**Hand-over after the customer visit: six-channel perfusion unit for organ-on-chip cultures**

The customer grows small tissue cultures and wants medium to flow past them for weeks inside an ordinary incubator. They now refill plates by hand. They want one bench unit that holds reservoirs, a chip plate and the means of pumping. We expect to sell 100 a year.

**What it must do**
- Six separate closed loops, each with its own flow setting, 0.5 to 350 µL/min. Priming takes under 2 minutes.
- 96 cultures, 16 to a loop, all visible from below. No bubble may stay under a culture. Users dose and sample while the flow runs.
- Runs of 14 days without a stop.
- Medium touches only replaceable, sterile parts. These go on and come off as one closed set, by hand.
- Fluid paths stay tight at 0.3 bar.

**What it must fit**
- Reservoirs: the customer's 15 mL conical tubes, 17 x 120 mm.
- Plate: ANSI/SLAS 1 footprint, 127.76 x 85.48 mm, with wells on the ANSI/SLAS 4 grid, 9 mm pitch.
- Shelf space: 280 wide, 270 deep, 180 mm high, hoses included, mating cable plug excepted.
- Supply: 24 V. The controller stays outside the incubator, on one cable that unplugs.

**Conditions**
- 37 °C, 95% humidity with condensation, 5% CO2. Wiped with 70% ethanol between cultures.
- The unit may not warm the plate's seat more than 1 K above the incubator's air.
- People lean on whatever stands up: allow 20 N sideways anywhere along the top of the reservoir holder.
- One person carries it: 4 kg at most, filled.

**Cost**
Build cost under 2,500 euro a unit at this volume, with no large spend before the first sale.

---

## What the numbers ask for

Six independent flows from 0.5 to 350 µL/min are a range of 700 to 1. Sterility rules out any pump whose mechanism touches medium. The 1 K limit means that motors near the plate must run cool and be insulated from it. Condensation means that they must also be sealed in.

The load cases are the squeezing of a pump tube, 0.3 bar in the fluid path, and 20 N against the reservoir rack.

## Layout: rack in front, plate in the middle, pumps behind

| Choice | Taken | Rejected, and why |
|---|---|---|
| Pump | Peristaltic: only the tube is wetted | Air pressure on the reservoirs: needs gas lines, valves and a second vessel per loop |
| Drives | Six small geared motors | One motor with six heads: all loops get the same flow |
| Loop | Reservoir, chip, pump, reservoir | Pump before chip: its pressure and warmth reach the cultures |
| Pump axis | Upright, motor below | Lying: the heads would face the plate, and tubes would be changed over the cultures |

The pump draws through the chip. A full reservoir stands about 100 mm over the plate, so a lane sees about 10 mbar. On a 6 mm well that is 0.001 N/mm² x 28 mm² = 0.03 N. At 0.3 bar it would be 0.85 N.

## Pump head: closing a 0.8 mm bore

The tube is two-stop silicone, 2.4 outside and 0.8 bore. Four rollers run at 6 mm radius inside a 180 degree track, so two always close it. A turn sweeps 0.5 mm² x 53 mm = 26.5 µL of bore; less what the rollers flatten, I estimate 21 µL. So 350 µL/min needs 17 rpm and 0.5 needs 0.024.

Twice the wall is 1.6 mm. The track stands 1.1 from the rollers, or about 1.2 with the play taken up. I estimate that the stretched tube shuts near 1.3, so the margin is small. Track and both eyes of the bed are therefore cut in one set-up. Whether thin-walled tubes shut against 0.3 bar has to be tested; if they leak, the track must stand closer.

| Torque or load | Available | Needed |
|---|---|---|
| Motor alone, microstepped: 0.018 x 0.71 | 0.013 N m | 0.037 N m (estimate) |
| With 20:1 gearbox at 80%, full current | 0.20 N m | 0.037 |
| The same at 40% current, for low heat | 0.08 N m | 0.037 |
| Radial load on the gearbox's shaft | 50 N | 12 N |

Two rollers at right angles, up to 7 N each, give 7 x √2 = 10 N on the shaft, or about 12 with drag. It acts 11.5 mm from the gearbox's face: 138 N mm on a 4 mm shaft is 22 MPa. No outboard bearing is needed.

The acetal bed swings on one dowel and is locked by a drop pin. With the pin out it lifts off, and the tube changes without a tool. The tube's moulded stops sit in pockets and take the rollers' drag.

## Dry motors, cool plate

The motors hang in a milled housing. An O-ring seals the tray, another each pump, and a lip seal each shaft. A bent sheet box would cost less but offers no flat land for these rings.

All six drives at full flow give about 2.2 W, which I estimate warms the block by 3 K. Bolted directly down, the base would become its cooling fin and carry that warmth to the plate. So the block stands on four phenolic spacers over 2 mm of air, and the base has a 202 x 64 window beneath it. The estimate for the plate's seat is then 0.5 K at most.

The cost aim decides against encoders. A magnet on each motor passes a Hall switch on the board below, which reports a stall.

## A plate with no branch for a bubble to stay in

Each lane is one serpentine under its 16 wells, as wide as a well. A straight chamber would leave dead corners. Channel layer, membrane and well layer are joined by double-coated tape; liquid adhesive could wick into pores and channels.

A silicone strip shuts each lane's wells. Its hollow stoppers have vented floors, which a needle can pierce beside the vent. A stud in the nest fixes which way round the plate sits, and an engraved A1 marks the first well.

## A rack that can be leaned on

Tubes stand in 11 mm seats and pass through 17.5 bores in an upper plate on two 8 mm posts. The posts stand at x = ±36, so 20 N at the plate's end puts 20 x (115 + 36) / 72 = 42 N on the nearer one. From the plate's top to the post's foot is 50 mm, so that bends it with 2,100 N mm, or 43 MPa. The M3 screw needs 2,100 / 3.7 = 570 N of clamping, a little over half of the 1,000 N that 0.6 N m gives.

## Hoses that are never threaded

Clips, forks and the ledge have open mouths. The cover's slots are open below, so it lifts past the hoses. A slide clamp on each feed line stops siphoning when a strip or the plate comes off.

## Pieces at 100 a year

Moulds would be the large early spend that the brief forbids, so shapes suit cutters.

| Pieces | Material | Process | What it asks of the shape |
|---|---|---|---|
| Base, rack strip, bar and plate, tray, housing, cover, pump bodies | 6061-T6 | Milled, anodised | Round inside corners, few set-ups |
| Rotors | 6061-T6 | Turned, pin holes reamed | One-piece spool |
| Posts, latch pins | Stainless 316 | Turned, passivated | Plain diameters |
| Tube beds; rollers | Acetal | Milled; turned | Bores cut with their running faces |
| Spacers | Phenolic laminate | Turned | Plain ring |
| Channel and well layers | Acrylic | Milled, annealed | Open cuts from one face |
| Tapes | PET | Laser-cut | Flat outlines |
| Hose ledge | Glass-epoxy sheet (FR4) | Milled | Flat outline, round inside corners |
| Slot clips | PA12 | Powder-printed | Fork and clip in one piece |
| Junction board | FR4 | Etched, then populated | Notch for the harness |

Motors, seals, fittings, hoses, membrane and sealing strips are bought.

## Wiring, assembly and service

Each motor has a four-core lead to one board. Two flat cables run from there to a sealed 37-pin socket in the rear wall. The board hangs in the housing with its sockets toward the tray, so everything is plugged in view before the tray closes.

Pumps are built singly and screwed to the deck from above. Then come board and tray, block onto base, rack, fluid set and cover. Magnets hold the cover with about 14 N against its weight of 3.3 N. Each channel is calibrated by weighing.

## Check against the brief

| Target | Verdict |
|---|---|
| 0.5 to 350 µL/min, each loop alone | To be tested; 20 rpm x 21 = 420 µL/min |
| Priming under 2 min | To be tested; about 1 mL of loop at 50 x 21 = 1,050 µL/min |
| 96 cultures seen from below | Window 116 x 74 spans the 105 x 69 well field; milling marks in the channel floors lie in view, to be tested |
| No trapped bubbles; dosing in flow | To be tested; single path, pierceable stoppers |
| 14 days | To be tested; at 17 rpm a tube is squeezed about 1.4 million times |
| Closed set, by hand | Met for handling. Sterility isn't shown: the plate gets gamma rays, but a method that suits the whole set, PTFE vents included, has to be laid down. M3 thumb screws with 12 mm knurled heads hold the reservoirs, where set screws would need a key once tightened. The heads stand 1.7 mm out in front of the base: 233 + 1.7 = 234.7 mm of depth |
| 0.3 bar | To be tested; 0.85 N on a stopper, which should hold about 2 N |
| Tubes, plate, grid | Met; 17 mm tubes in 17.5 bores, plate 127.76 x 85.48, wells at 9 mm pitch. ANSI/SLAS 1 asks for four rounded corners, so all five layers have them, and A1 is engraved beside its well instead of marked by a cut corner |
| 280 x 270 x 180 | Met; under 250 x 240 x 155 with hoses and socket |
| 24 V, one cable | Met; 34 cores leave by one 37-pin socket rated 50 V |
| Humidity | To be tested: the seals, and the cover's magnets, which lie outside them |
| 70% ethanol | Met, but for the hose clips' self-adhesive backs, which need a wiping test; the hose ledge is milled from 3 mm glass-epoxy sheet (FR4), as acrylic can craze there. That costs a little more than laser-cutting. The acrylic plate is replaced, not wiped |
| Seat within 1 K | To be tested; estimate 0.5 K |
| 20 N on the rack | Met; 43 MPa in the post, 570 N at its screw, about 100 N or less at the screws of bar and strip |
| 4 kg | To be weighed; estimate 2.9 to 3.2 kg, plus 0.12 kg of medium |
| 2,500 euro | Not costed; purchases, machining and assembly must be priced before release. Served by no moulds, no encoders and one pump design used six times |

Three more weak spots stay open. Flow comes in four pulses a turn, at 0.5 µL/min one in about 10 minutes; the customer must say whether the cultures stand that. There is no relief valve, so a blocked return line may exceed 0.3 bar; each loop needs a valve, or proof that it stays tight at the highest pressure its pump can give. Nothing clips the plate into its nest; the base needs a catch worked by hand.

design.py (build123d, millimetres) builds the pieces and their assembly, and ends with product, the parts list, where each made piece names the folder of its shop programs. Its other words: bodies: what moves as one, the first standing still; joins: how the copies of a body hold; joints: a tree, each at 0 in the pose drawn; stops: copies that meet at the end of a range; couples: gears, screws, belts and cables; cables: drawn only; order: each copy with the way it comes from, and how far; show: about six seconds of the product at work; yearly: how many are made in a year; spec: the ratings, loads, sizes and flows of such a product; drives: what moves each axis. Part 1 of 2:

FILE: design.py
"""Six-channel organ-on-chip perfusion unit: reservoir rack, chip plate and a block of six peristaltic pumps."""
import math

from build123d import *


ON = (Align.CENTER, Align.CENTER, Align.MIN)
UNDER = (Align.CENTER, Align.CENTER, Align.MAX)
SIDES = (-1, 1)
PITCH = {2: 0.4, 2.5: 0.45, 3: 0.5}  # ISO coarse threads
CLEAR = {2: 2.4, 2.5: 2.9, 3: 3.4}  # clearance holes
COUNTERBORE_D = 6  # for ISO 4762 M3
SINK_D = {2: 4.6, 3: 6.8}  # countersinks for ISO 10642
LEAD = 0.3  # lead-in on bores and spigots
BOND = 0.02  # play of a pilot, or of a pin that is set with retaining compound
PLUG_GRIP = 0.04

# Base plate
BASE_L, BASE_W, BASE_T, BASE_R = 236, 226, 4, 5
FOOT_D, FOOT_H, FOOT_SEAT_D, FOOT_SINK = 10, 3, 10.5, 1
FOOT_AT = [(s * x, y) for x, y in ((95, 19), (109, 205)) for s in SIDES]  # the rear ones stand on the rails beside the window
BASE_Z = FOOT_H - FOOT_SINK
BASE_TOP = BASE_Z + BASE_T
NEST_DEEP, NEST_PLAY, NEST_LEAD = 1.5, 0.25, 0.7
NEST_RELIEF_R, NEST_RELIEF_IN = 3.5, 1.5  # clears every corner radius that ANSI/SLAS 1 allows
KEY_D = 2.4  # a stud in the nest: the chip plate seats one way round only, a skirted microplate either way
FINGER_L, FINGER_W, FINGER_R = 172, 30, 4
VIEW_L, VIEW_W = 116, 74  # window under the plate, for the microscope
WINDOW_L, WINDOW_W, WINDOW_R, WINDOW_Y = 202, 64, 8, 188  # leaves little of the base facing the warm block
DOWEL_D, DOWEL_L, DOWEL_SLIP = 3, 8, 3.1
AIR_GAP, SPACER_D, SPACER_SINK, SPACER_PLAY = 2, 10, 1, 0.2  # four insulating spacers locate the block and hold it off the base
SPACER_L = AIR_GAP + 2 * SPACER_SINK

# Reservoir rack
RACK_Y, TUBE_PITCH, CHANNELS = 19, 36, 6
TUBE_X = [(k - (CHANNELS - 1) / 2) * TUBE_PITCH for k in range(CHANNELS)]
RACK_R = 4
STRIP_L, STRIP_W, STRIP_T, STRIP_RIM, STRIP_PLAY, STRIP_CORNER = 232, 35, 6, 1, 0.3, 5
STRIP_TIP_HOLE = 8
BAR_L, BAR_W, BAR_T, SEAT_D, SEAT_LEAD = 228, 31, 10, 11, 0.5
BAR_Z = BASE_TOP + STRIP_T - STRIP_RIM
BAR_TOP = BAR_Z + BAR_T
BAR_SCREW_AT = [(s * 2 * TUBE_PITCH, 0) for s in SIDES]
SHELF_L, SHELF_W, SHELF_T, SHELF_TOP = 230, 32, 5, 70
SHELF_Z = SHELF_TOP - SHELF_T
TUBE_BORE = 17.5  # takes a 15 mL centrifuge tube
GUIDE_D, GUIDE_Y = 4, 8
GUIDE_AT = [(k * TUBE_PITCH, s * GUIDE_Y) for k in range(-3, 4) for s in SIDES]
POST_D, POST_SINK, POST_PLAY, POST_TAP = 8, 1, 0.1, 8
POST_AT = [(s * TUBE_PITCH, 0) for s in SIDES]
POST_L = SHELF_Z - BAR_TOP + 2 * POST_SINK
STRIP_DOWEL_X = 3 * TUBE_PITCH
STRIP_DOWEL_AT = [(s * STRIP_DOWEL_X, t * GUIDE_Y) for s in SIDES for t in SIDES]
STRIP_SCREW_AT = [(s * 1.5 * TUBE_PITCH, t * 11) for s in SIDES for t in SIDES]  # hold the rack down
LOCK_Z, LOCK_L = 2.5, 6  # set screws in the strip's ends take up the play on the dowels

# Reservoirs: 15 mL conical centrifuge tubes with three-port caps
TUBE_D, TUBE_LOW_D, TUBE_L, TUBE_WALL, TIP_D, CONE_L = 17, 16, 119.5, 1, 4, 23
TUBE_Z = BAR_TOP - SEAT_LEAD - CONE_L * (SEAT_D - TIP_D) / (TUBE_LOW_D - TIP_D)
NECK_D, NECK_L, NECK_PITCH = 19, 8, 2.5
TICKS, TICK_PITCH, TICK_FROM, TICK_DEEP = 25, 3.2, 26, 0.2
CAP_D, CAP_H, CAP_TOP_T, CAP_RIM, CAP_RIBS = 23, 10, 1.5, 0.5, 40
CAP_Z = TUBE_Z + TUBE_L + CAP_TOP_T
PORT_R = 4.6
PORT_THREAD = 6  # M3, two diameters deep, in the cap's plug
RETURN_AT, FEED_AT, VENT_AT = 90, 210, 330
FITTING_AF, FITTING_H, VENT_D, VENT_BORE = 5, 2, 6, 1.6
BARB_D, BARB_L, BARB_BORE = 1.4, 3, 0.8
DIP_CLEAR = 5
HOSE_D, HOSE_BORE = 3, 1
THUMB_L, THUMB_D, THUMB_H, THUMB_RIBS = 10, 12, 2.5, 30  # thumb screws hold the reservoirs, with 2.2 left under their heads
CLAMP_L, CLAMP_W, CLAMP_T, CLAMP_TAIL, CLAMP_BORE = 14, 7, 1.5, 3.5, 2.8  # a slide clamp on each feed line, behind the rack
CLAMP_SLIT, CLAMP_SLIT_L, CLAMP_RISE = 1.2, 8, 2  # the slit pinches the hose to 60% of its two walls

# Chip plate: ANSI/SLAS 1 footprint, 96 wells on the grid of ANSI/SLAS 4, with A1 14.38 and 11.24 from the edges.
# It serves one culture: annealed, laminated dry, sterilised by gamma rays and bagged.
PLATE_L, PLATE_W, PLATE_R, PLATE_Y = 127.76, 85.48, 3.18, 88
MARK_W, MARK_DEEP = 0.5, 0.3
MARK = [[(-61.5, 29.5), (-60, 33.5), (-58.5, 29.5)], [(-60.9, 30.9), (-59.1, 30.9)], [(-57.4, 32.6), (-56.5, 33.5), (-56.5, 29.5)]]  # the strokes of "A1", beside its well
PLATE_Z = BASE_TOP - NEST_DEEP
CHANNEL_T, TAPE_T, MEMBRANE_T, WELL_T = 3, 0.1, 0.1, 10
MEMBRANE_Z = PLATE_Z + CHANNEL_T + TAPE_T
WELL_Z = MEMBRANE_Z + MEMBRANE_T + TAPE_T
PLATE_TOP = WELL_Z + WELL_T
WELL_D, WELL_PITCH, WELL_ROWS = 6, 9, 8
LANE_X = [(k - (CHANNELS - 1) / 2) * 2 * WELL_PITCH for k in range(CHANNELS)]
PORT_Y, FEED_W, FEED_MITRE, CHANNEL_DEEP = 38, 2, 2, 0.4
CHIP_PORT_AT = [(x, s * PORT_Y) for s in SIDES for x in LANE_X]
ALIGN_D, ALIGN_X, KEY_Y = 3, 60, 6  # holes for the bonding jig; the left one also takes the nest's stud
KEY_AT = (-ALIGN_X, KEY_Y)
ALIGN_AT = [KEY_AT, (ALIGN_X, 0)]
MAT_L, MAT_W, MAT_T, MAT_R, MAT_NOTCH_D = 71.8, 17.8, 0.8, 4.4, 6.6  # one sealing strip a lane, notched round the ports
STOPPER_D, STOPPER_BORE, STOPPER_L, STOPPER_LEAD, SEPTUM_T = 6.3, 4.4, 3, 0.5, 0.6  # 0.15 a side over the well
BREATHER_D, BREATHER_Y, BREATHER_T = 1.8, 1.1, 0.1
TAB_W, TAB_T, TAB_H, TAB_Y = 10, 1.2, 4, -27
NIPPLE_H, PORT_SEAL_T, PORT_SEAL_SQUEEZED = 2.5, 0.5, 0.4
PORT_STEM = WELL_T - PORT_SEAL_SQUEEZED  # ends 0.5 over the membrane; the well layer is faced to size, so the head always seats first

# Pump block: tray, housing and cover
BLOCK_L, BLOCK_FRONT, BLOCK_REAR, BLOCK_TOP, BLOCK_R = 226, 142, 222, 95, 3
HOUSING_FRONT, HOUSING_Z, OVERHANG_Z, SEAM_Z = 157, 12, 47, 58
HOUSING_W = BLOCK_REAR - HOUSING_FRONT
HOUSING_Y = (BLOCK_REAR + HOUSING_FRONT) / 2
DECK_Z, DECK_T, WALL, POCKET_R = 60, 10, 4, 6.5
RELIEF_W, RELIEF_DEEP = 29, 4  # thins the deck between the rows of screws
COVER_WALL, APRON_T, COVER_PLAY, COVER_EDGE = 2.5, 4, 0.2, 0.8
COVER_LEAD, STEP_LEAD = 1.5, 1.2  # lead-ins on the apron, the slots' mouths and the clips, and on the housing's step
COVER_Y = (BLOCK_FRONT + BLOCK_REAR) / 2
OVERHANG_FRONT = BLOCK_FRONT + APRON_T + COVER_PLAY
PAIR_PITCH, PAIR_GAP = 74, 39
PUMP_X = [k * PAIR_PITCH + s * PAIR_GAP / 2 for k in (-1, 0, 1) for s in SIDES]
PUMP_Y = 189
SLOT_W, SLOT_TOP = 8, 90
BOSS_R, BOSS_Y, WALL_TAP, DECK_TAP = 5.5, HOUSING_W / 2 - WALL, 9, 6.8
LONG_SCREW_AT = [(s * (BLOCK_L / 2 - WALL), t * BOSS_Y) for s in SIDES for t in SIDES]
SHORT_SCREW_AT = [(s * PAIR_PITCH / 2, t * BOSS_Y) for s in SIDES for t in SIDES]
TRAY_BORDER, TRAY_H, TRAY_FLOOR, TRAY_PLAY, TRAY_R, TRAY_CORNER = 3, 5.5, 2, 0.3, 2, 4
TRAY_Z = BASE_TOP + AIR_GAP
TRAY_SEAT = HOUSING_Z - TRAY_Z
NOTCH_W, NOTCH_IN, NOTCH_R, NOTCH_Z = 12, 3.3, 2.2, 2
RING_CORD, RING_GROOVE_W, RING_GROOVE_DEEP = 1.5, 2, 1.15  # squeezed 23%, groove filled 77%
MAGNET_D, MAGNET_H, MAGNET_BOSS_R, GLUE_GAP = 4, 2, 5, 0.05  # four pairs pull 14 N, the cover weighs 3.3 N
MAGNET_AT = [(s * PAIR_PITCH, y) for y in (150.5, 215) for s in SIDES]
LEDGE_L, LEDGE_FRONT, LEDGE_Z, LEDGE_T, LEDGE_R = 204, 136, 27, 3, 10
TONGUE_L, TONGUE_IN, TONGUE_PLAY, GROOVE_RUNOUT = 180, 2.4, 0.3, 16  # bedded in elastic adhesive
GROOVE_Y = TONGUE_IN + TONGUE_PLAY - GROOVE_RUNOUT - HOUSING_W / 2
LEDGE_HOLE_D, LEDGE_HOLE_Y = 6, 142
LEDGE_MOUTH, LEDGE_MOUTH_R = 2.6, 1  # the hoses snap in from the front
CLIP_W, CLIP_D, CLIP_H, CLIP_Y, CLIP_HOSE_X, CLIP_MOUTH = 13, 7, 10, 137, 2.2, 2.2
CLIP_BORE, CLIP_FLARE = 2.7, 0.6  # grips the hose lengthwise
CLIP_TAIL_W, CLIP_TAIL_T, CLIP_TAIL_LEAD, CLIP_SCREW_Y, CLIP_PLAY = 7.2, 5, 1, 153, 0.4
FORK_W, FORK_T, FORK_EYE, FORK_WALL, FORK_HOSE_X = 11, 3.5, 3.4, 2, 1.7  # the clip's fork stands behind the apron and holds both hoses in line with the slot
FORK_FRONT = BLOCK_FRONT + APRON_T + COVER_PLAY + CLIP_PLAY
CLIP_TOP = OVERHANG_Z + CLIP_H
CLIP_SEAT = CLIP_TOP - CLIP_TAIL_T
HOLDER_W, HOLDER_L, HOLDER_H, HOLDER_BORE = 10, 9, 9, 6.7
HOLDER_AT = [(87, 60), (80, 129)]
HOLDER_Z = BASE_TOP + HOLDER_H / 2

# Pump head, overhung on the gearbox's shaft; heights above the deck
BODY_W, BODY_FRONT, BODY_REAR, BODY_T, BODY_FRONT_R, BODY_REAR_R = 32, -29.5, 24, 15, 3, 8
BODY_SCREW_AT = [(0, -25.3), (0, 19.5)]
BODY_SCREW_SEAT = 7
SPIGOT_BORE, SPIGOT_PLAY, SPIGOT_L, SPIGOT_LEAD = 28, 0.1, 4, 0.5
RING_BORE, RING_SEAT_D, RING_SEAT_DEEP = 27.5, 30.2, 2
GEARBOX_D, GEARBOX_L, GEARBOX_FACE, GEARBOX_PCD, GEARBOX_PLAY, RATIO = 22, 20, 8.5, 17, 0.2, 20
PILOT_D, PILOT_H = 10, 2  # the gearbox is bolted by its face, metal to metal, and its pilot centres it
GEARBOX_RING_BORE, GEARBOX_RING_Z = 21.5, 3
GEARBOX_GROOVE_D = GEARBOX_D + 2 * RING_GROOVE_DEEP
SCREW_RING_BORE, SCREW_RING_CORD, GLAND_D, GLAND_DEEP = 2, 0.6, 3.2, 1.55  # each gearbox screw's cone squeezes an O-ring by 17% into its gland, and even the smallest ISO 10642 head seats on metal round it
SCREW_RING_Z = BODY_T - GLAND_DEEP + SCREW_RING_CORD / 2
MOTOR_S, MOTOR_L, MOTOR_FRONT, MOTOR_REAR, MOTOR_BORE = 20, 28, 5, 6, 11
SHAFT_D, SHAFT_L, SHAFT_FLAT, SHAFT_FLAT_L, SHAFT_TIP, SHAFT_SLIP = 4, 18, 1.5, 9, 0.5, 4.02
SEAL_SEAT, SEAL_D, SEAL_W = 11, 11.15, 4  # 4 x 11 x 4 lip seal
ROTOR_D, CORE_D, FLANGE_T, ROLLER_GAP, HUB_T, ROTOR_PLAY, ROTOR_VENT = 18, 6, 2, 5, 5, 0.5, 2
ROTOR_H = FLANGE_T + ROLLER_GAP + HUB_T
ROTOR_Z = BODY_T + ROTOR_PLAY
ROTOR_BORE_L = GEARBOX_FACE + SHAFT_L - ROTOR_Z  # the shaft's end bottoms in the bore, which sets the rotor's height
ROTOR_SCREW_Z = FLANGE_T + ROLLER_GAP + 2
ROLLERS, ROLLER_R, ROLLER_D, ROLLER_L, ROLLER_BORE, PIN_D, PIN_HOLE = 4, 6, 5, 4.8, 2.56, 2.5, 2.48
ROLLER_EDGE, PIN_LEAD = 0.2, 0.3
PIN_SLIP = 2.52  # the pins slip through the thin flange and are pressed into the hub only, which lies on the anvil
ROLLER_ANGLES = [45 + k * 360 / ROLLERS for k in range(ROLLERS)]
PUMP_TUBE_D, PUMP_TUBE_BORE = 2.4, 0.8
PUMP_TUBE_Z = ROTOR_Z + FLANGE_T + ROLLER_GAP / 2
BED_GAP = 1.1  # 1.17 to 1.23 with the play taken up; the stretched tube shuts at 1.36, and at 1.28 if its walls are 0.05 thin
TRACK_R = ROLLER_R + ROLLER_D / 2 + BED_GAP
PUMP_TUBE_R = TRACK_R - PUMP_TUBE_D / 2
BED_R, BED_T, BED_SWING, STOP_WAY, SHUT_PLAY = 12.7, 7.9, 30, 50, 0.1
BED_W = 2 * (BED_R - TRACK_R)
PIVOT_L, EYE_D = 12, 3.04  # both eyes are alike, so the bed fits either way up
LATCH_D, LATCH_TIP, KNOB_D, KNOB_H = 2.99, 0.5, 7, 8  # the shut cover stands 1.6 over the knob and keeps the pin in
KNOB_FOOT_D, KNOB_FOOT_H, WAIST_D, WAIST_H = 6, 1.5, 3.5, 4  # the knob's head stands above rotor, bed and tower, and the fingertips reach under it
TOWER_W, TOWER_FRONT, TOWER_REAR, TOWER_R, TOWER_TOP = 30, -18.5, -10.5, 1, 23
COLLAR_D, COLLAR_L, COLLAR_PLAY = 5, 3, 0.1  # the pump tube's two stops
COLLAR_Y = (TOWER_FRONT + TOWER_REAR) / 2
KEYHOLE_D, THROAT_W, THROAT_LEAD = 2.5, 1.5, 0.5  # the tube snaps in before and behind each stop
DOWEL_IN, DOWEL_HOLE = 4.5, 5.5
UNION_Y, UNION_D, UNION_T = -23, 2.5, 1
SENSE_MAGNET_D, SENSE_MAGNET_H = 4, 1.5
LEAD_PLUG, LEAD_PLUG_Z = (5, 5, 2.8), MOTOR_REAR / 2 - GEARBOX_L - MOTOR_L  # JST SH 4, half sunk in the motor's rear cap

# Junction board and connectors, about the housing's middle. The board hangs in the housing with its parts and sockets toward the tray
BOARD_L, BOARD_W, BOARD_T, BOARD_R, BOARD_Z = 206, 45, 1.6, 2, 16
BOARD_TOP = BOARD_Z + BOARD_T
BOARD_NOTCH_W, BOARD_NOTCH_Y = 38, 11  # lets the harness through
BOARD_HOLE_D, BOARD_RIB_W, BOARD_TAP, BOARD_SCREW_Y = 2.2, 8, 5.5, 19.5
BOARD_SCREW_AT = [(s * x, t * BOARD_SCREW_Y) for x, t in ((PAIR_PITCH, -1), (PAIR_PITCH / 2, -1), (PAIR_PITCH / 2, 1)) for s in SIDES]
MOTOR_SOCKET_Y, HEADER_Y = -14.5, 10  # the sockets' mouths
MOTOR_SOCKET, HEADER, PLUG_IN, PLUG_OUT = (9.9, 4.8, 7.6), (35.9, 5, 9.5), 4.5, 2.5  # JST PH 4 and PHD 34, side entry
PANEL_D, PANEL_HOLE, PANEL_Z, PANEL_TAIL, PANEL_SEAL_T, PANEL_FLANGE_D, PANEL_INSERT_D = 22, 22.2, 31, 12, 0.8, 28, 17
PANEL_SEAL_FREE = 1
PANEL_FLAT = 10.4  # keeps the socket from turning
CONTACT_D, CONTACT_PITCH = 1, 2.2


def polar(r, angle):
    return r * math.cos(math.radians(angle)), r * math.sin(math.radians(angle))


def at_height(points, z, y=0):
    return [(px, py + y, z) for px, py in points]


def from_below(points, z, y=0):
    return [Location(p, (180, 0, 0)) for p in at_height(points, z, y)]


BED_OPEN_CENTRE = Vector(-BED_R, 0) + Vector(polar(BED_R, BED_SWING))
STOP_AT = [tuple(BED_OPEN_CENTRE + Vector(polar(BED_R + BED_W / 2 + DOWEL_D / 2, STOP_WAY)))[:2], (BED_R, -BED_W / 2 - DOWEL_D / 2 - SHUT_PLAY)]  # open, shut
EYE_AT = [(s * BED_R, 0) for s in SIDES]
CAP_PORT_AT = [polar(PORT_R, a) for a in (RETURN_AT, FEED_AT, VENT_AT)]
GEARBOX_SCREW_AT = [polar(GEARBOX_PCD / 2, a) for a in (45, 135, 225, 315)]
ROLLER_AT = [polar(ROLLER_R, a) for a in ROLLER_ANGLES]
COLLAR_AT = [(s * PUMP_TUBE_R, COLLAR_Y) for s in SIDES]
# One path a lane, from port to port to and fro under all its wells: a bubble has no branch to stay in, and the pump drives it out.
LANE_WELLS = [(s * (-1) ** row * WELL_PITCH / 2, ((WELL_ROWS - 1) / 2 - row) * WELL_PITCH) for row in range(WELL_ROWS) for s in SIDES]
LANE_FEEDS = [[(0, s * PORT_Y), (x - math.copysign(FEED_MITRE, x), s * PORT_Y), (x, s * (PORT_Y - FEED_MITRE)), (x, y)]
              for s, (x, y) in ((1, LANE_WELLS[0]), (-1, LANE_WELLS[-1]))]
WELL_AT = [(lane + x, y) for lane in LANE_X for x, y in LANE_WELLS]


def core_depth(d, deep):
    """A blind tapped hole is drilled three pitches deeper than its thread."""
    return deep + 3 * PITCH[d]


def tapped(d, deep):
    Hole(d / 2, deep)
    Hole((d - PITCH[d]) / 2, core_depth(d, deep))


def led_in(d, deep, lead=LEAD):
    CounterSinkHole(d / 2, d / 2 + lead, deep, 90)


def countersunk(deep, d=3):
    CounterSinkHole(CLEAR[d] / 2, SINK_D[d] / 2, deep, 90)


def outer_edges(part, end):
    return part.faces().sort_by(Axis.Z)[end].outer_wire().edges()


# ---------------------------------------------------------------- base and rack


def make_base_plate():
    with BuildPart() as base:
        with BuildSketch():
            RectangleRounded(BASE_L, BASE_W, BASE_R, align=(Align.CENTER, Align.MIN))
        extrude(amount=BASE_T)
        chamfer(outer_edges(base, -1), LEAD)
        with BuildSketch(Plane.XY.offset(BASE_T)):  # nest for an ANSI/SLAS 1 plate, with finger recesses
            with Locations((0, PLATE_Y)):
                Rectangle(PLATE_L + 2 * NEST_PLAY, PLATE_W + 2 * NEST_PLAY)
                RectangleRounded(FINGER_L, FINGER_W, FINGER_R)
                with GridLocations(PLATE_L - 2 * NEST_RELIEF_IN, PLATE_W - 2 * NEST_RELIEF_IN, 2, 2):
                    Circle(NEST_RELIEF_R)
        extrude(amount=-NEST_DEEP, mode=Mode.SUBTRACT)
        chamfer(base.faces().sort_by(Axis.Z)[-1].inner_wires()[0].edges(), NEST_LEAD)
        with Locations(*at_height([KEY_AT], BASE_T, PLATE_Y)):
            Cylinder(KEY_D / 2, NEST_DEEP, align=UNDER)
        chamfer(base.faces().group_by(Axis.Z)[-1].sort_by(SortBy.AREA)[0].edges(), NEST_LEAD)
        with BuildSketch():
            with Locations((0, WINDOW_Y)):
                RectangleRounded(WINDOW_L, WINDOW_W, WINDOW_R)
            with Locations((0, PLATE_Y)):
                RectangleRounded(VIEW_L, VIEW_W, WINDOW_R)
        extrude(amount=BASE_T, mode=Mode.SUBTRACT)
        with Locations(*from_below(FOOT_AT, 0)):
            Hole(FOOT_SEAT_D / 2, FOOT_SINK)
        with Locations(*from_below(LONG_SCREW_AT, 0, HOUSING_Y), *from_below(STRIP_SCREW_AT, 0, RACK_Y)):
            countersunk(BASE_T)
        with Locations(*at_height(LONG_SCREW_AT, BASE_T, HOUSING_Y)):
            Hole((SPACER_D + SPACER_PLAY) / 2, SPACER_SINK)
        with Locations(*at_height(STRIP_DOWEL_AT, BASE_T, RACK_Y)):
            led_in(DOWEL_D + BOND, BASE_T)
    return base.part


def make_block_spacer():
    with BuildPart() as spacer:
        Cylinder(SPACER_D / 2, SPACER_L, align=ON)
        chamfer(spacer.edges().filter_by(GeomType.CIRCLE), LEAD)
        Hole(CLEAR[3] / 2)
    return spacer.part


def make_rack_strip():
    with BuildPart() as strip:
        with BuildSketch():
            RectangleRounded(STRIP_L, STRIP_W, RACK_R + (STRIP_W - BAR_W) / 2)
        extrude(amount=STRIP_T)
        with BuildSketch(Plane.XY.offset(STRIP_T)):  # four fences round the bar, open at the corners
            Rectangle(BAR_L + 2 * STRIP_PLAY, BAR_W + 2 * STRIP_PLAY)
            with GridLocations(BAR_L, BAR_W, 2, 2):
                Rectangle(2 * STRIP_CORNER, 2 * STRIP_CORNER)
        extrude(amount=-STRIP_RIM, mode=Mode.SUBTRACT)
        with Locations(*[(x, 0) for x in TUBE_X]):
            Hole(STRIP_TIP_HOLE / 2)
        with Locations(*BAR_SCREW_AT, *STRIP_SCREW_AT):
            Hole(3 / 2)
        with Locations(*from_below(STRIP_DOWEL_AT, 0)):
            led_in(DOWEL_SLIP, STRIP_T)
        with Locations(*[Location((math.copysign(STRIP_L / 2, x), y, LOCK_Z), (0, math.copysign(90, x), 0)) for x, y in STRIP_DOWEL_AT]):
            Hole(2 / 2, STRIP_L / 2 - STRIP_DOWEL_X)
    return strip.part


def make_rack_bar():
    with BuildPart() as bar:
        with BuildSketch():
            RectangleRounded(BAR_L, BAR_W, RACK_R)
        extrude(amount=BAR_T)
        chamfer(outer_edges(bar, -1) + outer_edges(bar, 0), LEAD)
        with Locations(*[(x, 0, BAR_T) for x in TUBE_X]):
            led_in(SEAT_D, BAR_T, SEAT_LEAD)
        with Locations(*BAR_SCREW_AT):
            Hole(CLEAR[3] / 2)
        with Locations(*at_height(POST_AT, BAR_T)):
            Hole((POST_D + POST_PLAY) / 2, POST_SINK)
        with Locations(*from_below(POST_AT, 0)):
            countersunk(BAR_T)
    return bar.part


def make_rack_plate():
    with BuildPart() as shelf:
        with BuildSketch():
            RectangleRounded(SHELF_L, SHELF_W, RACK_R)
        extrude(amount=SHELF_T)
        chamfer(outer_edges(shelf, -1) + outer_edges(shelf, 0), LEAD)
        with Locations(*[(x, 0, SHELF_T) for x in TUBE_X]):
            led_in(TUBE_BORE, SHELF_T)
        with Locations(*at_height(GUIDE_AT, SHELF_T)):
            led_in(GUIDE_D, SHELF_T)
        with Locations(*from_below(POST_AT, 0)):
            Hole((POST_D + POST_PLAY) / 2, POST_SINK)
        with Locations(*at_height(POST_AT, SHELF_T)):
            countersunk(SHELF_T)
        with Locations(*[Location((x, -SHELF_W / 2, SHELF_T / 2), (90, 0, 0)) for x in TUBE_X]):
            Hole(3 / 2, SHELF_W / 2)
    return shelf.part


def make_rack_post():
    with BuildPart() as post:
        Cylinder(POST_D / 2, POST_L, align=ON)
        chamfer(post.edges().filter_by(GeomType.CIRCLE), LEAD)
        with Locations(Location((0, 0, POST_L)), Location((0, 0, 0), (180, 0, 0))):
            tapped(3, POST_TAP)
    return post.part


# ---------------------------------------------------------------- pump block


def cavity_outline():
    """The dry room for the motors, with eight screw bosses in its walls."""
    with BuildSketch() as room:
        Rectangle(BLOCK_L - 2 * WALL, HOUSING_W - 2 * WALL)
        with Locations(*LONG_SCREW_AT, *SHORT_SCREW_AT):
            Circle(BOSS_R, mode=Mode.SUBTRACT)
        fillet(room.vertices(), POCKET_R)
    return room.sketch


def ribbed_outline():
    """The same room above the board, with the six ribs that the board is screwed to."""
    with BuildSketch() as room:
        Rectangle(BLOCK_L - 2 * WALL, HOUSING_W - 2 * WALL)
        with Locations(*LONG_SCREW_AT):
            Circle(BOSS_R, mode=Mode.SUBTRACT)
        for x, y in BOARD_SCREW_AT:
            SlotCenterPoint((x, math.copysign(BOSS_Y, y)), (x, y), BOARD_RIB_W, mode=Mode.SUBTRACT)
        fillet([v for v in room.vertices() if abs(v.Y) > BOARD_SCREW_Y + 1], POCKET_R)
    return room.sketch


def seal_line(outward=0):
    """The middle of the housing's wall, inside all screws."""
    return cavity_outline().face().outer_wire().offset_2d(WALL / 2 + outward)


def make_tray():
    room = cavity_outline()
    groove = Face(seal_line(RING_GROOVE_W / 2), [seal_line(-RING_GROOVE_W / 2)])
    with BuildPart() as tray:
        with BuildSketch():
            RectangleRounded(BLOCK_L + 2 * TRAY_BORDER, HOUSING_W + 2 * TRAY_BORDER, TRAY_R)
        extrude(amount=TRAY_H)
        with BuildSketch(Plane.XY.offset(TRAY_SEAT)):  # four fences round the housing, open at the corners
            Rectangle(BLOCK_L + 2 * TRAY_PLAY, HOUSING_W + 2 * TRAY_PLAY)
            with GridLocations(BLOCK_L, HOUSING_W, 2, 2):
                Rectangle(2 * TRAY_CORNER, 2 * TRAY_CORNER)
        extrude(amount=TRAY_H, mode=Mode.SUBTRACT)
        with BuildSketch(Plane.XY.offset(NOTCH_Z)):  # notches to prise the housing off
            with Locations(*[(s * PAIR_PITCH / 2, -HOUSING_W / 2 - TRAY_BORDER) for s in SIDES]):
                RectangleRounded(NOTCH_W, 2 * NOTCH_IN, NOTCH_R)
        extrude(amount=TRAY_H, mode=Mode.SUBTRACT)
        extrude(room.moved(Pos(0, 0, TRAY_FLOOR)), amount=TRAY_H, mode=Mode.SUBTRACT)
        extrude(groove.moved(Pos(0, 0, TRAY_SEAT)), amount=RING_GROOVE_DEEP, dir=(0, 0, -1), mode=Mode.SUBTRACT)
        with Locations(*LONG_SCREW_AT):
            Hole(CLEAR[3] / 2)
        with Locations(*from_below(LONG_SCREW_AT, 0)):
            Hole((SPACER_D + SPACER_PLAY) / 2, SPACER_SINK)
        chamfer(tray.faces().sort_by(Axis.Z)[0].inner_wires().edges(), LEAD)
        with Locations(*from_below(SHORT_SCREW_AT, 0)):
            countersunk(TRAY_H)
    return tray.part


def make_housing():
    """Origin: the middle of the face on the tray."""
    room, ribbed = cavity_outline(), ribbed_outline()
    seam, deck, rear = SEAM_Z - HOUSING_Z, DECK_Z - HOUSING_Z, HOUSING_W / 2
    overhang, step = BLOCK_REAR - OVERHANG_FRONT, COVER_WALL + COVER_PLAY
    pumps = [(x, PUMP_Y - HOUSING_Y) for x in PUMP_X]
    with BuildPart() as housing:
        with BuildSketch():
            RectangleRounded(BLOCK_L, HOUSING_W, BLOCK_R)
        extrude(amount=seam)
        with BuildSketch(Plane.XY.offset(OVERHANG_Z - HOUSING_Z)) as ledge:
            with Locations((0, rear)):
                Rectangle(BLOCK_L, overhang, align=(Align.CENTER, Align.MAX))
            fillet(ledge.vertices().group_by(Axis.Y)[-1], BLOCK_R)
        extrude(amount=SEAM_Z - OVERHANG_Z)
        with BuildSketch(Plane.XY.offset(seam)):  # the step that locates the cover
            with Locations((0, rear - step)):
                RectangleRounded(BLOCK_L - 2 * step, overhang - step, POCKET_R, align=(Align.CENTER, Align.MAX))
        extrude(amount=deck - seam)
        chamfer(outer_edges(housing, -1), STEP_LEAD)
        extrude(ribbed, amount=deck - DECK_T, mode=Mode.SUBTRACT)
        extrude(room, amount=BOARD_TOP - HOUSING_Z, mode=Mode.SUBTRACT)
        with Locations(*from_below(BOARD_SCREW_AT, BOARD_TOP - HOUSING_Z)):
            tapped(2, BOARD_TAP)
        with BuildSketch(Plane.XY.offset(deck - DECK_T)):
            with Locations((0, PUMP_Y - HOUSING_Y)):
                RectangleRounded(BLOCK_L - 2 * WALL, RELIEF_W, POCKET_R)
        extrude(amount=RELIEF_DEEP, mode=Mode.SUBTRACT)
        with Locations(*at_height(pumps, deck)):
            Hole(SPIGOT_BORE / 2, DECK_T)
            led_in(RING_SEAT_D, RING_SEAT_DEEP)
            with Locations(*BODY_SCREW_AT):
                tapped(3, DECK_TAP)
        with BuildSketch(Plane.XY.offset(CLIP_SEAT - HOUSING_Z)):  # pockets for the clips' tails
            for x in PUMP_X:
                SlotCenterPoint((x, OVERHANG_FRONT - HOUSING_Y), (x, CLIP_SCREW_Y - HOUSING_Y), CLIP_TAIL_W + 2 * CLIP_PLAY)
        extrude(amount=DECK_T, mode=Mode.SUBTRACT)
        with Locations(*[(x, CLIP_SCREW_Y - HOUSING_Y) for x in PUMP_X]):
            Hole(2.5 / 2)
        with Locations(*at_height(MAGNET_AT, deck, -HOUSING_Y)):
            Hole(MAGNET_D / 2 + GLUE_GAP, MAGNET_H + GLUE_GAP)
        with Locations(*from_below(LONG_SCREW_AT + SHORT_SCREW_AT, 0)):
            tapped(3, WALL_TAP)
        with BuildSketch(Plane.XY.offset(LEDGE_Z - HOUSING_Z - TONGUE_PLAY)):  # groove for the hose ledge
            with Locations((0, GROOVE_Y)):
                SlotCenterToCenter(TONGUE_L, 2 * GROOVE_RUNOUT)
        extrude(amount=LEDGE_T + 2 * TONGUE_PLAY, mode=Mode.SUBTRACT)
        with BuildSketch(Plane((0, rear, PANEL_Z - HOUSING_Z), x_dir=(1, 0, 0), z_dir=(0, 1, 0))) as hole:
            Circle(PANEL_HOLE / 2)
            with Locations((PANEL_FLAT + (PANEL_HOLE - PANEL_D) / 2, 0)):
                Rectangle(PANEL_HOLE, PANEL_HOLE, align=(Align.MIN, Align.CENTER), mode=Mode.SUBTRACT)
            fillet([v for v in hole.vertices() if abs(v.Y) > 1], POCKET_R)
        extrude(amount=-WALL, mode=Mode.SUBTRACT)
        chamfer(housing.faces().filter_by(Plane.XZ).sort_by(Axis.Y)[-1].inner_wires()[0].edges(), LEAD)
    return housing.part


def make_cover():
    """Origin: the middle of the plane of the seam."""
    deep, high, apron = BLOCK_REAR - BLOCK_FRONT, BLOCK_TOP - SEAM_Z, SEAM_Z - OVERHANG_Z
    with BuildPart() as cover:
        with BuildSketch(Plane.XY.offset(-apron)):
            RectangleRounded(BLOCK_L, deep, BLOCK_R)
        extrude(amount=apron + high)
        chamfer(outer_edges(cover, -1), COVER_EDGE)
        with Locations((0, APRON_T, 0)):
            Box(BLOCK_L, deep, apron, align=UNDER, mode=Mode.SUBTRACT)
        chamfer(outer_edges(cover, 0).sort_by(Axis.Y)[-1], COVER_LEAD)
        with BuildSketch():  # rebate over the housing's step
            with Locations((0, (APRON_T - COVER_WALL) / 2)):
                RectangleRounded(BLOCK_L - 2 * COVER_WALL, deep - APRON_T - COVER_WALL, POCKET_R)
        extrude(amount=DECK_Z - SEAM_Z + GLUE_GAP, mode=Mode.SUBTRACT)
        with BuildSketch() as room:
            with Locations((0, (APRON_T - COVER_WALL) / 2)):
                RectangleRounded(BLOCK_L - 2 * COVER_WALL, deep - APRON_T - COVER_WALL, POCKET_R)
            with Locations(*at_height(MAGNET_AT, 0, -COVER_Y)):
                Circle(MAGNET_BOSS_R, mode=Mode.SUBTRACT)
            fillet([v for v in room.vertices() if abs(abs(v.X) - PAIR_PITCH) < MAGNET_BOSS_R - 1], POCKET_R)
        extrude(amount=high - COVER_WALL, mode=Mode.SUBTRACT)
        with Locations(*from_below(MAGNET_AT, DECK_Z - SEAM_Z + GLUE_GAP, -COVER_Y)):
            Hole(MAGNET_D / 2 + GLUE_GAP, MAGNET_H + GLUE_GAP)
        with BuildSketch(Plane.XZ.offset(deep / 2)):  # the slots run on behind the clips, so the cover lifts past the hoses
            for x in PUMP_X:
                SlotCenterPoint((x, -apron), (x, SLOT_TOP - SLOT_W / 2 - SEAM_Z), SLOT_W)
                with Locations((x, -apron)):
                    RegularPolygon(SLOT_W / 2 + COVER_LEAD, 4)
        extrude(amount=-APRON_T, mode=Mode.SUBTRACT)
    return cover.part


def ledge_hole_x(k):
    return PUMP_X[k] + math.copysign(CLIP_HOSE_X, PUMP_X[k])


def make_hose_ledge():
    """Origin: the middle of the edge that bears on the housing."""
    with BuildPart() as ledge:
        with BuildSketch() as plan:
            Rectangle(LEDGE_L, HOUSING_FRONT - LEDGE_FRONT, align=(Align.CENTER, Align.MAX))
            fillet(plan.vertices().group_by(Axis.Y)[0], LEDGE_R)
            Rectangle(TONGUE_L, 2 * TONGUE_IN)
            fillet([v for v in plan.vertices() if abs(v.Y) < 1 and abs(v.X) < LEDGE_L / 2 - 1], LEDGE_MOUTH_R)  # inside corners, for the cutter
            with Locations(*[(ledge_hole_x(k), LEDGE_HOLE_Y - HOUSING_FRONT) for k in range(1, CHANNELS - 1)]):
                Circle(LEDGE_HOLE_D / 2, mode=Mode.SUBTRACT)
                Rectangle(LEDGE_MOUTH, LEDGE_R, align=(Align.CENTER, Align.MAX), mode=Mode.SUBTRACT)
            fillet([v for v in plan.vertices() if v.Y < LEDGE_HOLE_Y - HOUSING_FRONT and abs(v.X) < PAIR_PITCH], LEDGE_MOUTH_R)
        extrude(amount=LEDGE_T)
    return ledge.part


def make_slot_clip():
    """Origin: between the two hoses, at the bottom."""
    back, screw, fork = BLOCK_FRONT - CLIP_Y - CLIP_PLAY, CLIP_SCREW_Y - CLIP_Y, FORK_FRONT - CLIP_Y
    neck, eye = DECK_Z + CLIP_PLAY - OVERHANG_Z, DECK_Z + PUMP_TUBE_Z - OVERHANG_Z
    shoulder, crown = neck + (FORK_W - CLIP_TAIL_W) / 2, eye + FORK_EYE / 2 + FORK_WALL
    with BuildPart() as clip:
        with BuildSketch():
            with Locations((0, back)):
                RectangleRounded(CLIP_W, CLIP_D, 1, align=(Align.CENTER, Align.MAX))
            with Locations(*[(s * CLIP_HOSE_X, 0) for s in SIDES]):
                Circle(CLIP_BORE / 2, mode=Mode.SUBTRACT)
                Rectangle(CLIP_MOUTH, CLIP_D, align=(Align.CENTER, Align.MAX), mode=Mode.SUBTRACT)
                with Locations((0, back - CLIP_D)):
                    RegularPolygon(CLIP_MOUTH / 2 + CLIP_FLARE, 4, mode=Mode.SUBTRACT)
        extrude(amount=CLIP_H)
        with BuildSketch(Plane.YZ):  # lead-in for the cover's apron
            with Locations((back, CLIP_H)):
                RegularPolygon(COVER_LEAD, 4)
        extrude(amount=CLIP_W, both=True, mode=Mode.SUBTRACT)
        with BuildSketch(Plane.XY.offset(CLIP_H)):
            with Locations((0, back - COVER_LEAD)):
                Rectangle(CLIP_TAIL_W, screw - back + COVER_LEAD, align=(Align.CENTER, Align.MIN))
            with Locations((0, screw)):
                Circle(CLIP_TAIL_W / 2)
                Circle(CLEAR[2.5] / 2, mode=Mode.SUBTRACT)
        extrude(amount=-CLIP_TAIL_T)
        with BuildSketch(Plane.XZ.offset(COVER_LEAD - back)):  # lead-ins for the cover's slot
            with Locations(*[(s * CLIP_TAIL_W / 2, CLIP_H) for s in SIDES]):
                RegularPolygon(CLIP_TAIL_LEAD, 4)
        extrude(amount=back - COVER_LEAD - fork, mode=Mode.SUBTRACT)
        with BuildSketch(Plane.XZ.offset(-fork)) as frame:  # the fork: the hoses snap into its eye from above
            Polygon((0, CLIP_H), (CLIP_TAIL_W / 2, CLIP_H), (CLIP_TAIL_W / 2, neck), (FORK_W / 2, shoulder), (FORK_W / 2, crown), (0, crown), align=None)
            mirror(about=Plane.YZ)
            fillet(frame.vertices().group_by(Axis.Y)[-1], FORK_WALL)
            with Locations((0, eye)):
                SlotCenterToCenter(2 * FORK_HOSE_X, FORK_EYE, mode=Mode.SUBTRACT)
                Rectangle(CLIP_MOUTH, crown - eye, align=(Align.CENTER, Align.MIN), mode=Mode.SUBTRACT)
            with Locations((0, crown)):
                RegularPolygon(CLIP_MOUTH / 2 + CLIP_FLARE, 4, mode=Mode.SUBTRACT)
            with Locations((0, shoulder)):
                RectangleRounded(FORK_W - 2 * FORK_WALL, eye - FORK_EYE / 2 - FORK_WALL - shoulder, FORK_WALL, align=(Align.CENTER, Align.MIN), mode=Mode.SUBTRACT)
        extrude(amount=-FORK_T)
        with BuildSketch(Plane.YZ):  # its lead-in for the apron
            with Locations((fork, crown)):
                RegularPolygon(COVER_LEAD, 4)
        extrude(amount=FORK_W, both=True, mode=Mode.SUBTRACT)
    return clip.part


def make_junction_board():
    with BuildPart() as board:
        with BuildSketch() as plan:
            Rectangle(BOARD_L, BOARD_W)
            with Locations((0, BOARD_NOTCH_Y)):
                Rectangle(BOARD_NOTCH_W, BOARD_W, align=(Align.CENTER, Align.MIN), mode=Mode.SUBTRACT)
            fillet(plan.vertices(), BOARD_R)
            with Locations(*BOARD_SCREW_AT):
                Circle(BOARD_HOLE_D / 2, mode=Mode.SUBTRACT)
        extrude(amount=BOARD_T)
    return board.part


# ---------------------------------------------------------------- pump head


def make_pump_body():
    """Origin: on the rotor's axis, in the face that bears on the deck."""
    with BuildPart() as body:
        with BuildSketch() as plan:
            with Locations((0, BODY_FRONT)):
                Rectangle(BODY_W, BODY_REAR - BODY_FRONT, align=(Align.CENTER, Align.MIN))
            fillet(plan.vertices().group_by(Axis.Y)[0], BODY_FRONT_R)
            fillet(plan.vertices().group_by(Axis.Y)[-1], BODY_REAR_R)
        extrude(amount=BODY_T)
        Cylinder((SPIGOT_BORE - SPIGOT_PLAY) / 2, SPIGOT_L, align=UNDER)
        chamfer(outer_edges(body, 0), SPIGOT_LEAD)
        with BuildSketch(Plane.XY.offset(BODY_T)):  # tower for the tube's stops
            with Locations((0, COLLAR_Y)):
                RectangleRounded(TOWER_W, TOWER_REAR - TOWER_FRONT, TOWER_R)
        extrude(amount=TOWER_TOP - BODY_T)
        with BuildSketch(Plane.XY.offset(PUMP_TUBE_Z - COLLAR_D / 2 - COLLAR_PLAY)):  # pockets that hold the stops both ways
            with Locations(*COLLAR_AT):
                SlotCenterToCenter(COLLAR_D, COLLAR_L + 2 * COLLAR_PLAY)
        extrude(amount=TOWER_TOP, mode=Mode.SUBTRACT)
        with BuildSketch(Plane.XZ.offset(-TOWER_REAR)):  # keyholes for the tube
            with Locations(*[(x, PUMP_TUBE_Z) for x, _ in COLLAR_AT]):
                Circle(KEYHOLE_D / 2)
                Rectangle(THROAT_W, TOWER_TOP - PUMP_TUBE_Z, align=(Align.CENTER, Align.MIN))
            with Locations(*[(x, TOWER_TOP) for x, _ in COLLAR_AT]):
                RegularPolygon(THROAT_W / 2 + THROAT_LEAD, 4)
        extrude(amount=TOWER_REAR - TOWER_FRONT, mode=Mode.SUBTRACT)
        with Locations(*from_below([(0, 0)], -SPIGOT_L)):
            led_in(GEARBOX_D + GEARBOX_PLAY, SPIGOT_L + GEARBOX_FACE)
        with Locations(*from_below([(0, 0)], GEARBOX_FACE)):
            led_in(PILOT_D + BOND, BODY_T)
        with Locations((0, 0, GEARBOX_RING_Z)):
            Cylinder(GEARBOX_GROOVE_D / 2, RING_GROOVE_W, mode=Mode.SUBTRACT)
        with Locations((0, 0, BODY_T)):
            led_in(SEAL_SEAT, SEAL_W)
            with Locations(*GEARBOX_SCREW_AT):  # flush, so the face under the tube wipes clean
                countersunk(BODY_T - GEARBOX_FACE, 2)
                Hole(GLAND_D / 2, GLAND_DEEP)
            with Locations(*BODY_SCREW_AT):
                CounterBoreHole(CLEAR[3] / 2, COUNTERBORE_D / 2, BODY_T - BODY_SCREW_SEAT, BODY_T)
            with Locations(*EYE_AT, *STOP_AT):
                led_in(DOWEL_D + BOND, DOWEL_HOLE)
    return body.part


def make_rotor():
    """A spool in one piece: its turned groove sets the rollers' end play."""
    with BuildPart() as rotor:
        Cylinder(ROTOR_D / 2, ROTOR_H, align=ON)
        chamfer(rotor.edges().filter_by(GeomType.CIRCLE), LEAD)
        with BuildSketch(Plane.XY.offset(FLANGE_T)):
            Circle(ROTOR_D / 2)
            Circle(CORE_D / 2, mode=Mode.SUBTRACT)
        extrude(amount=ROLLER_GAP, mode=Mode.SUBTRACT)
        with Locations(*from_below([(0, 0)], 0)):
            led_in(SHAFT_SLIP, ROTOR_BORE_L)
        Hole(ROTOR_VENT / 2)
        with Locations(*from_below(ROLLER_AT, 0)):
            Hole(PIN_HOLE / 2, ROTOR_H)
            led_in(PIN_SLIP, FLANGE_T, PIN_LEAD)
        with Locations(Location((0, ROTOR_D / 2, ROTOR_SCREW_Z), (-90, 0, 0))):
            Hole(2 / 2, ROTOR_D / 2)
    return rotor.part


def make_roller():
    with BuildPart() as roller:
        Cylinder(ROLLER_D / 2, ROLLER_L, align=ON)
        chamfer(roller.edges().filter_by(GeomType.CIRCLE), ROLLER_EDGE)
        Hole(ROLLER_BORE / 2)
    return roller.part


def make_tube_bed():
    with BuildPart() as bed:
        with BuildSketch():
            SlotArc(Edge.make_circle(BED_R, start_angle=0, end_angle=180), BED_W)
        extrude(amount=BED_T)
        with Locations(*at_height(EYE_AT, BED_T), *from_below(EYE_AT, 0)):
            led_in(EYE_D, BED_T)
    return bed.part


def make_latch_pin():
    with BuildPart() as pin:
        Cylinder(KNOB_D / 2, KNOB_H, align=ON)
        chamfer(outer_edges(pin, -1), LEAD)
        with BuildSketch():
            Circle(KNOB_D / 2)
            Circle(WAIST_D / 2, mode=Mode.SUBTRACT)
        extrude(amount=KNOB_FOOT_H + WAIST_H, mode=Mode.SUBTRACT)
        Cylinder(KNOB_FOOT_D / 2, KNOB_FOOT_H, align=ON)
        chamfer(outer_edges(pin, 0), LEAD)
        Cylinder(LATCH_D / 2, BED_T + DOWEL_IN, align=UNDER)
        chamfer(outer_edges(pin, 0), LATCH_TIP)
    return pin.part


# ---------------------------------------------------------------- chip plate


def plate_outline():
    with BuildSketch() as plan:
        RectangleRounded(PLATE_L, PLATE_W, PLATE_R)
        with Locations(*ALIGN_AT):
            Circle(ALIGN_D / 2, mode=Mode.SUBTRACT)
    return plan.sketch


def lanes():
    # each lane is as wide as its wells, so all of every well's floor is perfused
    with BuildSketch() as lane:
        for path, wide in ((LANE_WELLS, WELL_D), *((feed, FEED_W) for feed in LANE_FEEDS)):
            for (x0, y0), (x1, y1) in zip(path, path[1:]):
                SlotCenterPoint(((x0 + x1) / 2, (y0 + y1) / 2), (x1, y1), wide)
    with BuildSketch() as plan:
        with Locations(*[(x, 0) for x in LANE_X]):
            add(lane.sketch)
    return plan.sketch


def make_channel_layer():
    plan, channels = plate_outline(), lanes()
    with BuildPart() as layer:
        extrude(plan, amount=CHANNEL_T)
        with BuildSketch(Plane.XY.offset(CHANNEL_T)):
            add(channels)
        extrude(amount=-CHANNEL_DEEP, mode=Mode.SUBTRACT)
    return layer.part


def make_channel_tape():
    # double-coated medical PET tape: it bonds dry, so nothing wicks into pores or channels
    plan, channels = plate_outline(), lanes()
    with BuildPart() as tape:
        with BuildSketch():
            add(plan)
            add(channels, mode=Mode.SUBTRACT)
        extrude(amount=TAPE_T)
    return tape.part


def make_membrane():
    plan = plate_outline()
    with BuildPart() as film:
        extrude(plan, amount=MEMBRANE_T)
        with Locations(*CHIP_PORT_AT):
            Hole(FEED_W / 2)
    return film.part


def well_sheet(thick):
    plan = plate_outline()
    with BuildPart() as layer:
        extrude(plan, amount=thick)
        with Locations(*WELL_AT):
            Hole(WELL_D / 2)
        with Locations(*CHIP_PORT_AT):
            Hole(3 / 2)
    return layer.part


def make_well_tape():
    # the same tape, between membrane and well layer
    return well_sheet(TAPE_T)


def make_well_layer():
    with BuildPart() as layer:
        add(well_sheet(WELL_T))
        with BuildSketch(Plane.XY.offset(WELL_T)):  # engraved, as all four corners are rounded alike
            for path in MARK:
                for (x0, y0), (x1, y1) in zip(path, path[1:]):
                    SlotCenterPoint(((x0 + x1) / 2, (y0 + y1) / 2), (x1, y1), MARK_W)
        extrude(amount=-MARK_DEEP, mode=Mode.SUBTRACT)
    return layer.part


def make_sealing_strip():
    """Bought; a hollow stopper for each well of a lane. Each well is filled with 200 microlitres, up to its stopper's floor, so nothing flows through the cells.
    The floor has a vent, which passes air, oxygen and carbon dioxide and holds back 1 bar of medium; a needle doses and samples beside it while the pump runs.
    The lane stands under its reservoir's level only, 3 to 10 mbar or 0.03 N on a stopper, which holds about 2 N."""
    with BuildPart() as strip:
        with BuildSketch():
            RectangleRounded(MAT_W, MAT_L, MAT_R)
            with Locations(*[(0, s * PORT_Y) for s in SIDES]):
                Circle(MAT_NOTCH_D / 2, mode=Mode.SUBTRACT)
        extrude(amount=MAT_T)
        with Locations(*LANE_WELLS):
            Cylinder(STOPPER_D / 2, STOPPER_L, align=UNDER)
        chamfer(strip.edges().group_by(Axis.Z)[0], STOPPER_LEAD)
        with Locations(*at_height(LANE_WELLS, MAT_T)):
            Hole(STOPPER_BORE / 2, MAT_T + STOPPER_L - SEPTUM_T)
        with Locations(*at_height(LANE_WELLS, SEPTUM_T - STOPPER_L, BREATHER_Y)):
            Hole(BREATHER_D / 2, SEPTUM_T - BREATHER_T)
        with Locations((0, TAB_Y, MAT_T)):  # pull tab
            Box(TAB_W, TAB_T, TAB_H, align=ON)
    return strip.part


# ---------------------------------------------------------------- bought: fasteners


def hex_socket(top, across, deep):
    with BuildSketch(Plane.XY.offset(top)) as key:
        RegularPolygon(across / 2, 6, major_radius=False)
    extrude(key.sketch, amount=-deep, mode=Mode.SUBTRACT)


def make_cap_screw(d, length):
    head, key = {2: (3.8, 1.5), 2.5: (4.5, 2), 3: (5.5, 2.5)}[d]
    with BuildPart() as screw:
        Cylinder(head / 2, d, align=ON)
        chamfer(outer_edges(screw, -1), 0.08 * d)
        Cylinder(d / 2, length, align=UNDER)
        chamfer(outer_edges(screw, 0), 0.12 * d)
        hex_socket(d, key, 0.55 * d)
    return screw.part


def make_countersunk_screw(length, d=3):
    with BuildPart() as screw:
        Cone(d / 2, 1.12 * d, 0.62 * d, align=UNDER)
        Cylinder(d / 2, length, align=UNDER)
        chamfer(outer_edges(screw, 0), 0.1 * d)
        hex_socket(0, {2: 1.3, 3: 2}[d], 0.43 * d)
    return screw.part


def make_set_screw(d, length):
    with BuildPart() as screw:
        Cylinder(d / 2, length, align=UNDER)
        chamfer(outer_edges(screw, 0), 0.12 * d)
        hex_socket(0, 0.47 * d, d)
    return screw.part


def make_thumb_screw():
    """Origin: under the head."""
    with BuildPart() as screw:
        Cylinder(THUMB_D / 2, THUMB_H, align=ON)
        chamfer(screw.edges().filter_by(GeomType.CIRCLE), LEAD)
        with BuildSketch():  # knurl
            with PolarLocations(THUMB_D / 2, THUMB_RIBS):
                Rectangle(0.8, 0.6)
        extrude(amount=THUMB_H, mode=Mode.SUBTRACT)
        Cylinder(3 / 2, THUMB_L, align=UNDER)
        chamfer(outer_edges(screw, 0), 0.12 * 3)
    return screw.part


def make_dowel(d, length):
    with BuildPart() as pin:
        Cylinder(d / 2, length, align=ON)
        chamfer(pin.edges().filter_by(GeomType.CIRCLE), d / 10)
    return pin.part

def make_disc(d, high):
    with BuildPart() as disc:
        Cylinder(d / 2, high, align=ON)
        chamfer(disc.edges().filter_by(GeomType.CIRCLE), 0.15)
    return disc.part


def make_ring(outer, inner, high):
    with BuildPart() as ring:
        Cylinder(outer / 2, high, align=ON)
        Hole(inner / 2)
    return ring.part


def make_foot():
    with BuildPart() as foot:
        Cone(FOOT_D / 2 - 0.8, FOOT_D / 2, FOOT_H, align=UNDER)
    return foot.part


def make_o_ring(bore, cord=RING_CORD):
    with BuildPart() as ring:
        Torus((bore + cord) / 2, cord / 2)
    return ring.part


def make_tray_ring():
    path = seal_line()
    with BuildPart() as ring:
        with BuildSketch(Plane(path @ 0, z_dir=path % 0)):
            Circle(RING_CORD / 2)
        sweep(path=path)
    return ring.part


def make_lip_seal():
    with BuildPart() as seal:
        with BuildSketch(Plane.XZ):
            Polygon((3, 0), (SEAL_D / 2, 0), (SEAL_D / 2, SEAL_W), (4.4, SEAL_W), (4.4, 1.2), (3.4, 1.2),
                    (2.8, 3.4), (SHAFT_D / 2, 3.4), (SHAFT_D / 2, 2.8), align=None)
        revolve(axis=Axis.Z)
    return seal.part


# ---------------------------------------------------------------- bought: geared stepper, origin in the gearbox's face


def motor_block(top, high):
    with BuildPart() as block:
        with Locations((0, 0, top)):
            Box(MOTOR_S, MOTOR_S, high, align=UNDER)
        chamfer(block.edges().filter_by(Axis.Z), 2)
    return block.part


def make_gearbox_case():
    with BuildPart() as case:
        Cylinder(GEARBOX_D / 2, GEARBOX_L, align=UNDER)
        chamfer(outer_edges(case, -1), SPIGOT_LEAD)
        Cylinder(PILOT_D / 2, PILOT_H, align=ON)
        with Locations((0, 0, -5)):
            Cylinder(GEARBOX_D / 2 - 3, GEARBOX_L - 5, align=UNDER, mode=Mode.SUBTRACT)
        Hole(SHAFT_D / 2 + 0.03)
        with Locations(*GEARBOX_SCREW_AT):
            Hole(2 / 2, 4)
    return case.part


def make_gearbox_output():
    with BuildPart() as output:
        with Locations((0, 0, -5.1)):  # planet carrier
            Cylinder(GEARBOX_D / 2 - 3.5, GEARBOX_L - 5.2, align=UNDER)
            Cylinder(SHAFT_D / 2, SHAFT_L + 5.1, align=ON)
        chamfer(outer_edges(output, -1), SHAFT_TIP)
        with Locations((0, 0, -GEARBOX_L)):
            Hole(SHAFT_D / 2 + 0.1, GEARBOX_L / 2 + 0.5)
        with Locations((0, SHAFT_FLAT, SHAFT_L - SHAFT_FLAT_L)):
            Box(SHAFT_D, SHAFT_D, SHAFT_L, align=(Align.CENTER, Align.MIN, Align.MIN), mode=Mode.SUBTRACT)
    return output.part


def make_motor_caps():
    front, rear = motor_block(-GEARBOX_L, MOTOR_FRONT), motor_block(MOTOR_REAR - GEARBOX_L - MOTOR_L, MOTOR_REAR)
    with BuildPart() as caps:
        add([front, rear])
        Hole(SHAFT_D / 2 + 0.03, GEARBOX_L + MOTOR_L)
        with Locations((0, -MOTOR_S / 2, LEAD_PLUG_Z)):
            Box(*LEAD_PLUG, mode=Mode.SUBTRACT)  # socket for the lead
    return caps.part


def make_motor_stator():
    stack = motor_block(-GEARBOX_L - MOTOR_FRONT, MOTOR_L - MOTOR_FRONT - MOTOR_REAR)
    with BuildPart() as stator:
        add(stack)
        Hole(MOTOR_BORE / 2, GEARBOX_L + MOTOR_L)
    return stator.part


def make_motor_rotor():
    with BuildPart() as rotor:
        with Locations((0, 0, -GEARBOX_L / 2)):
            Cylinder(SHAFT_D / 2, GEARBOX_L / 2 + MOTOR_L + 0.2, align=UNDER)
        with Locations((0, 0, -GEARBOX_L - MOTOR_FRONT - 0.1)):
            Cylinder(MOTOR_BORE / 2 - 0.2, MOTOR_L - MOTOR_FRONT - MOTOR_REAR - 0.2, align=UNDER)
    return rotor.part


# ---------------------------------------------------------------- bought: connectors


def make_board_socket(size):
    """Origin: the middle of the mouth."""
    with BuildPart() as socket:
        Box(*size, align=UNDER)
        Box(size[0] - 1, size[1] - 1, PLUG_IN, align=UNDER, mode=Mode.SUBTRACT)
        with Locations((0, -size[1] / 2)):
            Box(2, 2, PLUG_IN, align=UNDER, mode=Mode.SUBTRACT)  # keyway
    return socket.part


def make_plug(size):
    with BuildPart() as plug:
        Box(size[0], size[1] - 0.5, PLUG_OUT, align=ON)
        Box(size[0] - 1 + PLUG_GRIP, size[1] - 1 + PLUG_GRIP, PLUG_IN - 0.1, align=UNDER)
        with Locations((0, 0.5 - size[1] / 2)):
            Box(1.8, 1, PLUG_IN - 0.1, align=UNDER)  # key
    return plug.part


def make_lead_plug():
    with BuildPart() as plug:
        Box(LEAD_PLUG[0] + PLUG_GRIP, *LEAD_PLUG[1:])
    return plug.part


def make_panel_shell():
    """Origin: in the panel's outer face."""
    with BuildPart() as shell:
        with Locations((0, 0, -PANEL_TAIL)):
            Cylinder(PANEL_D / 2, PANEL_TAIL + 11, align=ON)
        chamfer(shell.edges().filter_by(GeomType.CIRCLE), 0.5)
        with Locations((PANEL_FLAT, 0, 0)):
            Box(PANEL_D, PANEL_D, PANEL_TAIL, align=(Align.MIN, Align.CENTER, Align.MAX), mode=Mode.SUBTRACT)
        with Locations((0, 0, PANEL_SEAL_T)):
            Cylinder(PANEL_FLANGE_D / 2, 2.5, align=ON)
        Hole(PANEL_INSERT_D / 2)
        with Locations((0, PANEL_INSERT_D / 2, 11)):
            Box(2, 2, 7, align=UNDER, mode=Mode.SUBTRACT)  # keyway
    return shell.part


def contact_places():
    return [(0, 0)] + [polar(CONTACT_PITCH * ring, 60 * k / ring) for ring in (1, 2, 3) for k in range(6 * ring)]


def make_panel_insert():
    with BuildPart() as insert:
        with BuildSketch(Plane.XY.offset(-PANEL_TAIL)):
            Circle((PANEL_INSERT_D + PLUG_GRIP) / 2)
            with Locations(*contact_places()):
                Circle((CONTACT_D - PLUG_GRIP) / 2, mode=Mode.SUBTRACT)
        extrude(amount=PANEL_TAIL + 3)
    return insert.part


def make_panel_contacts():
    with BuildPart() as contacts:
        with BuildSketch(Plane.XY.offset(-PANEL_TAIL - 3)):
            with Locations(*contact_places()):
                Circle(CONTACT_D / 2)
        extrude(amount=PANEL_TAIL + 11)
    return contacts.part


def make_panel_nut():
    with BuildPart() as nut:
        with BuildSketch(Plane.XY.offset(-WALL)):
            RegularPolygon(13, 6, major_radius=False)
            Circle(PANEL_D / 2, mode=Mode.SUBTRACT)
        extrude(amount=-3)
    return nut.part


# ---------------------------------------------------------------- bought: reservoirs and fittings


def tube_radius(height):
    return (TUBE_LOW_D + (TUBE_D - TUBE_LOW_D) * (height - CONE_L) / (TUBE_L - NECK_L - CONE_L)) / 2


def make_reservoir():
    """Origin: the tip."""
    neck = TUBE_L - NECK_L
    with BuildPart() as tube:
        with BuildSketch(Plane.XZ):
            Polygon((0, 0), (TIP_D / 2, 0), (TUBE_LOW_D / 2, CONE_L), (TUBE_D / 2, neck), (NECK_D / 2, neck), (NECK_D / 2, TUBE_L),
                    (TUBE_D / 2 - TUBE_WALL, TUBE_L), (TUBE_LOW_D / 2 - TUBE_WALL, CONE_L), (TIP_D / 2 - 0.8, TUBE_WALL), (0, TUBE_WALL), align=None)
        revolve(axis=Axis.Z)
        for first, arc in ((0, 70), (1, 40)):  # ticks for whole and half millilitres
            with BuildSketch(Plane.XZ):
                heights = [TICK_FROM + k * TICK_PITCH for k in range(first, TICKS, 2)]
                with Locations(*[(tube_radius(h), h) for h in heights]):
                    Rectangle(2 * TICK_DEEP, 0.5)
            revolve(axis=Axis.Z, revolution_arc=arc, mode=Mode.SUBTRACT)
    return tube.part
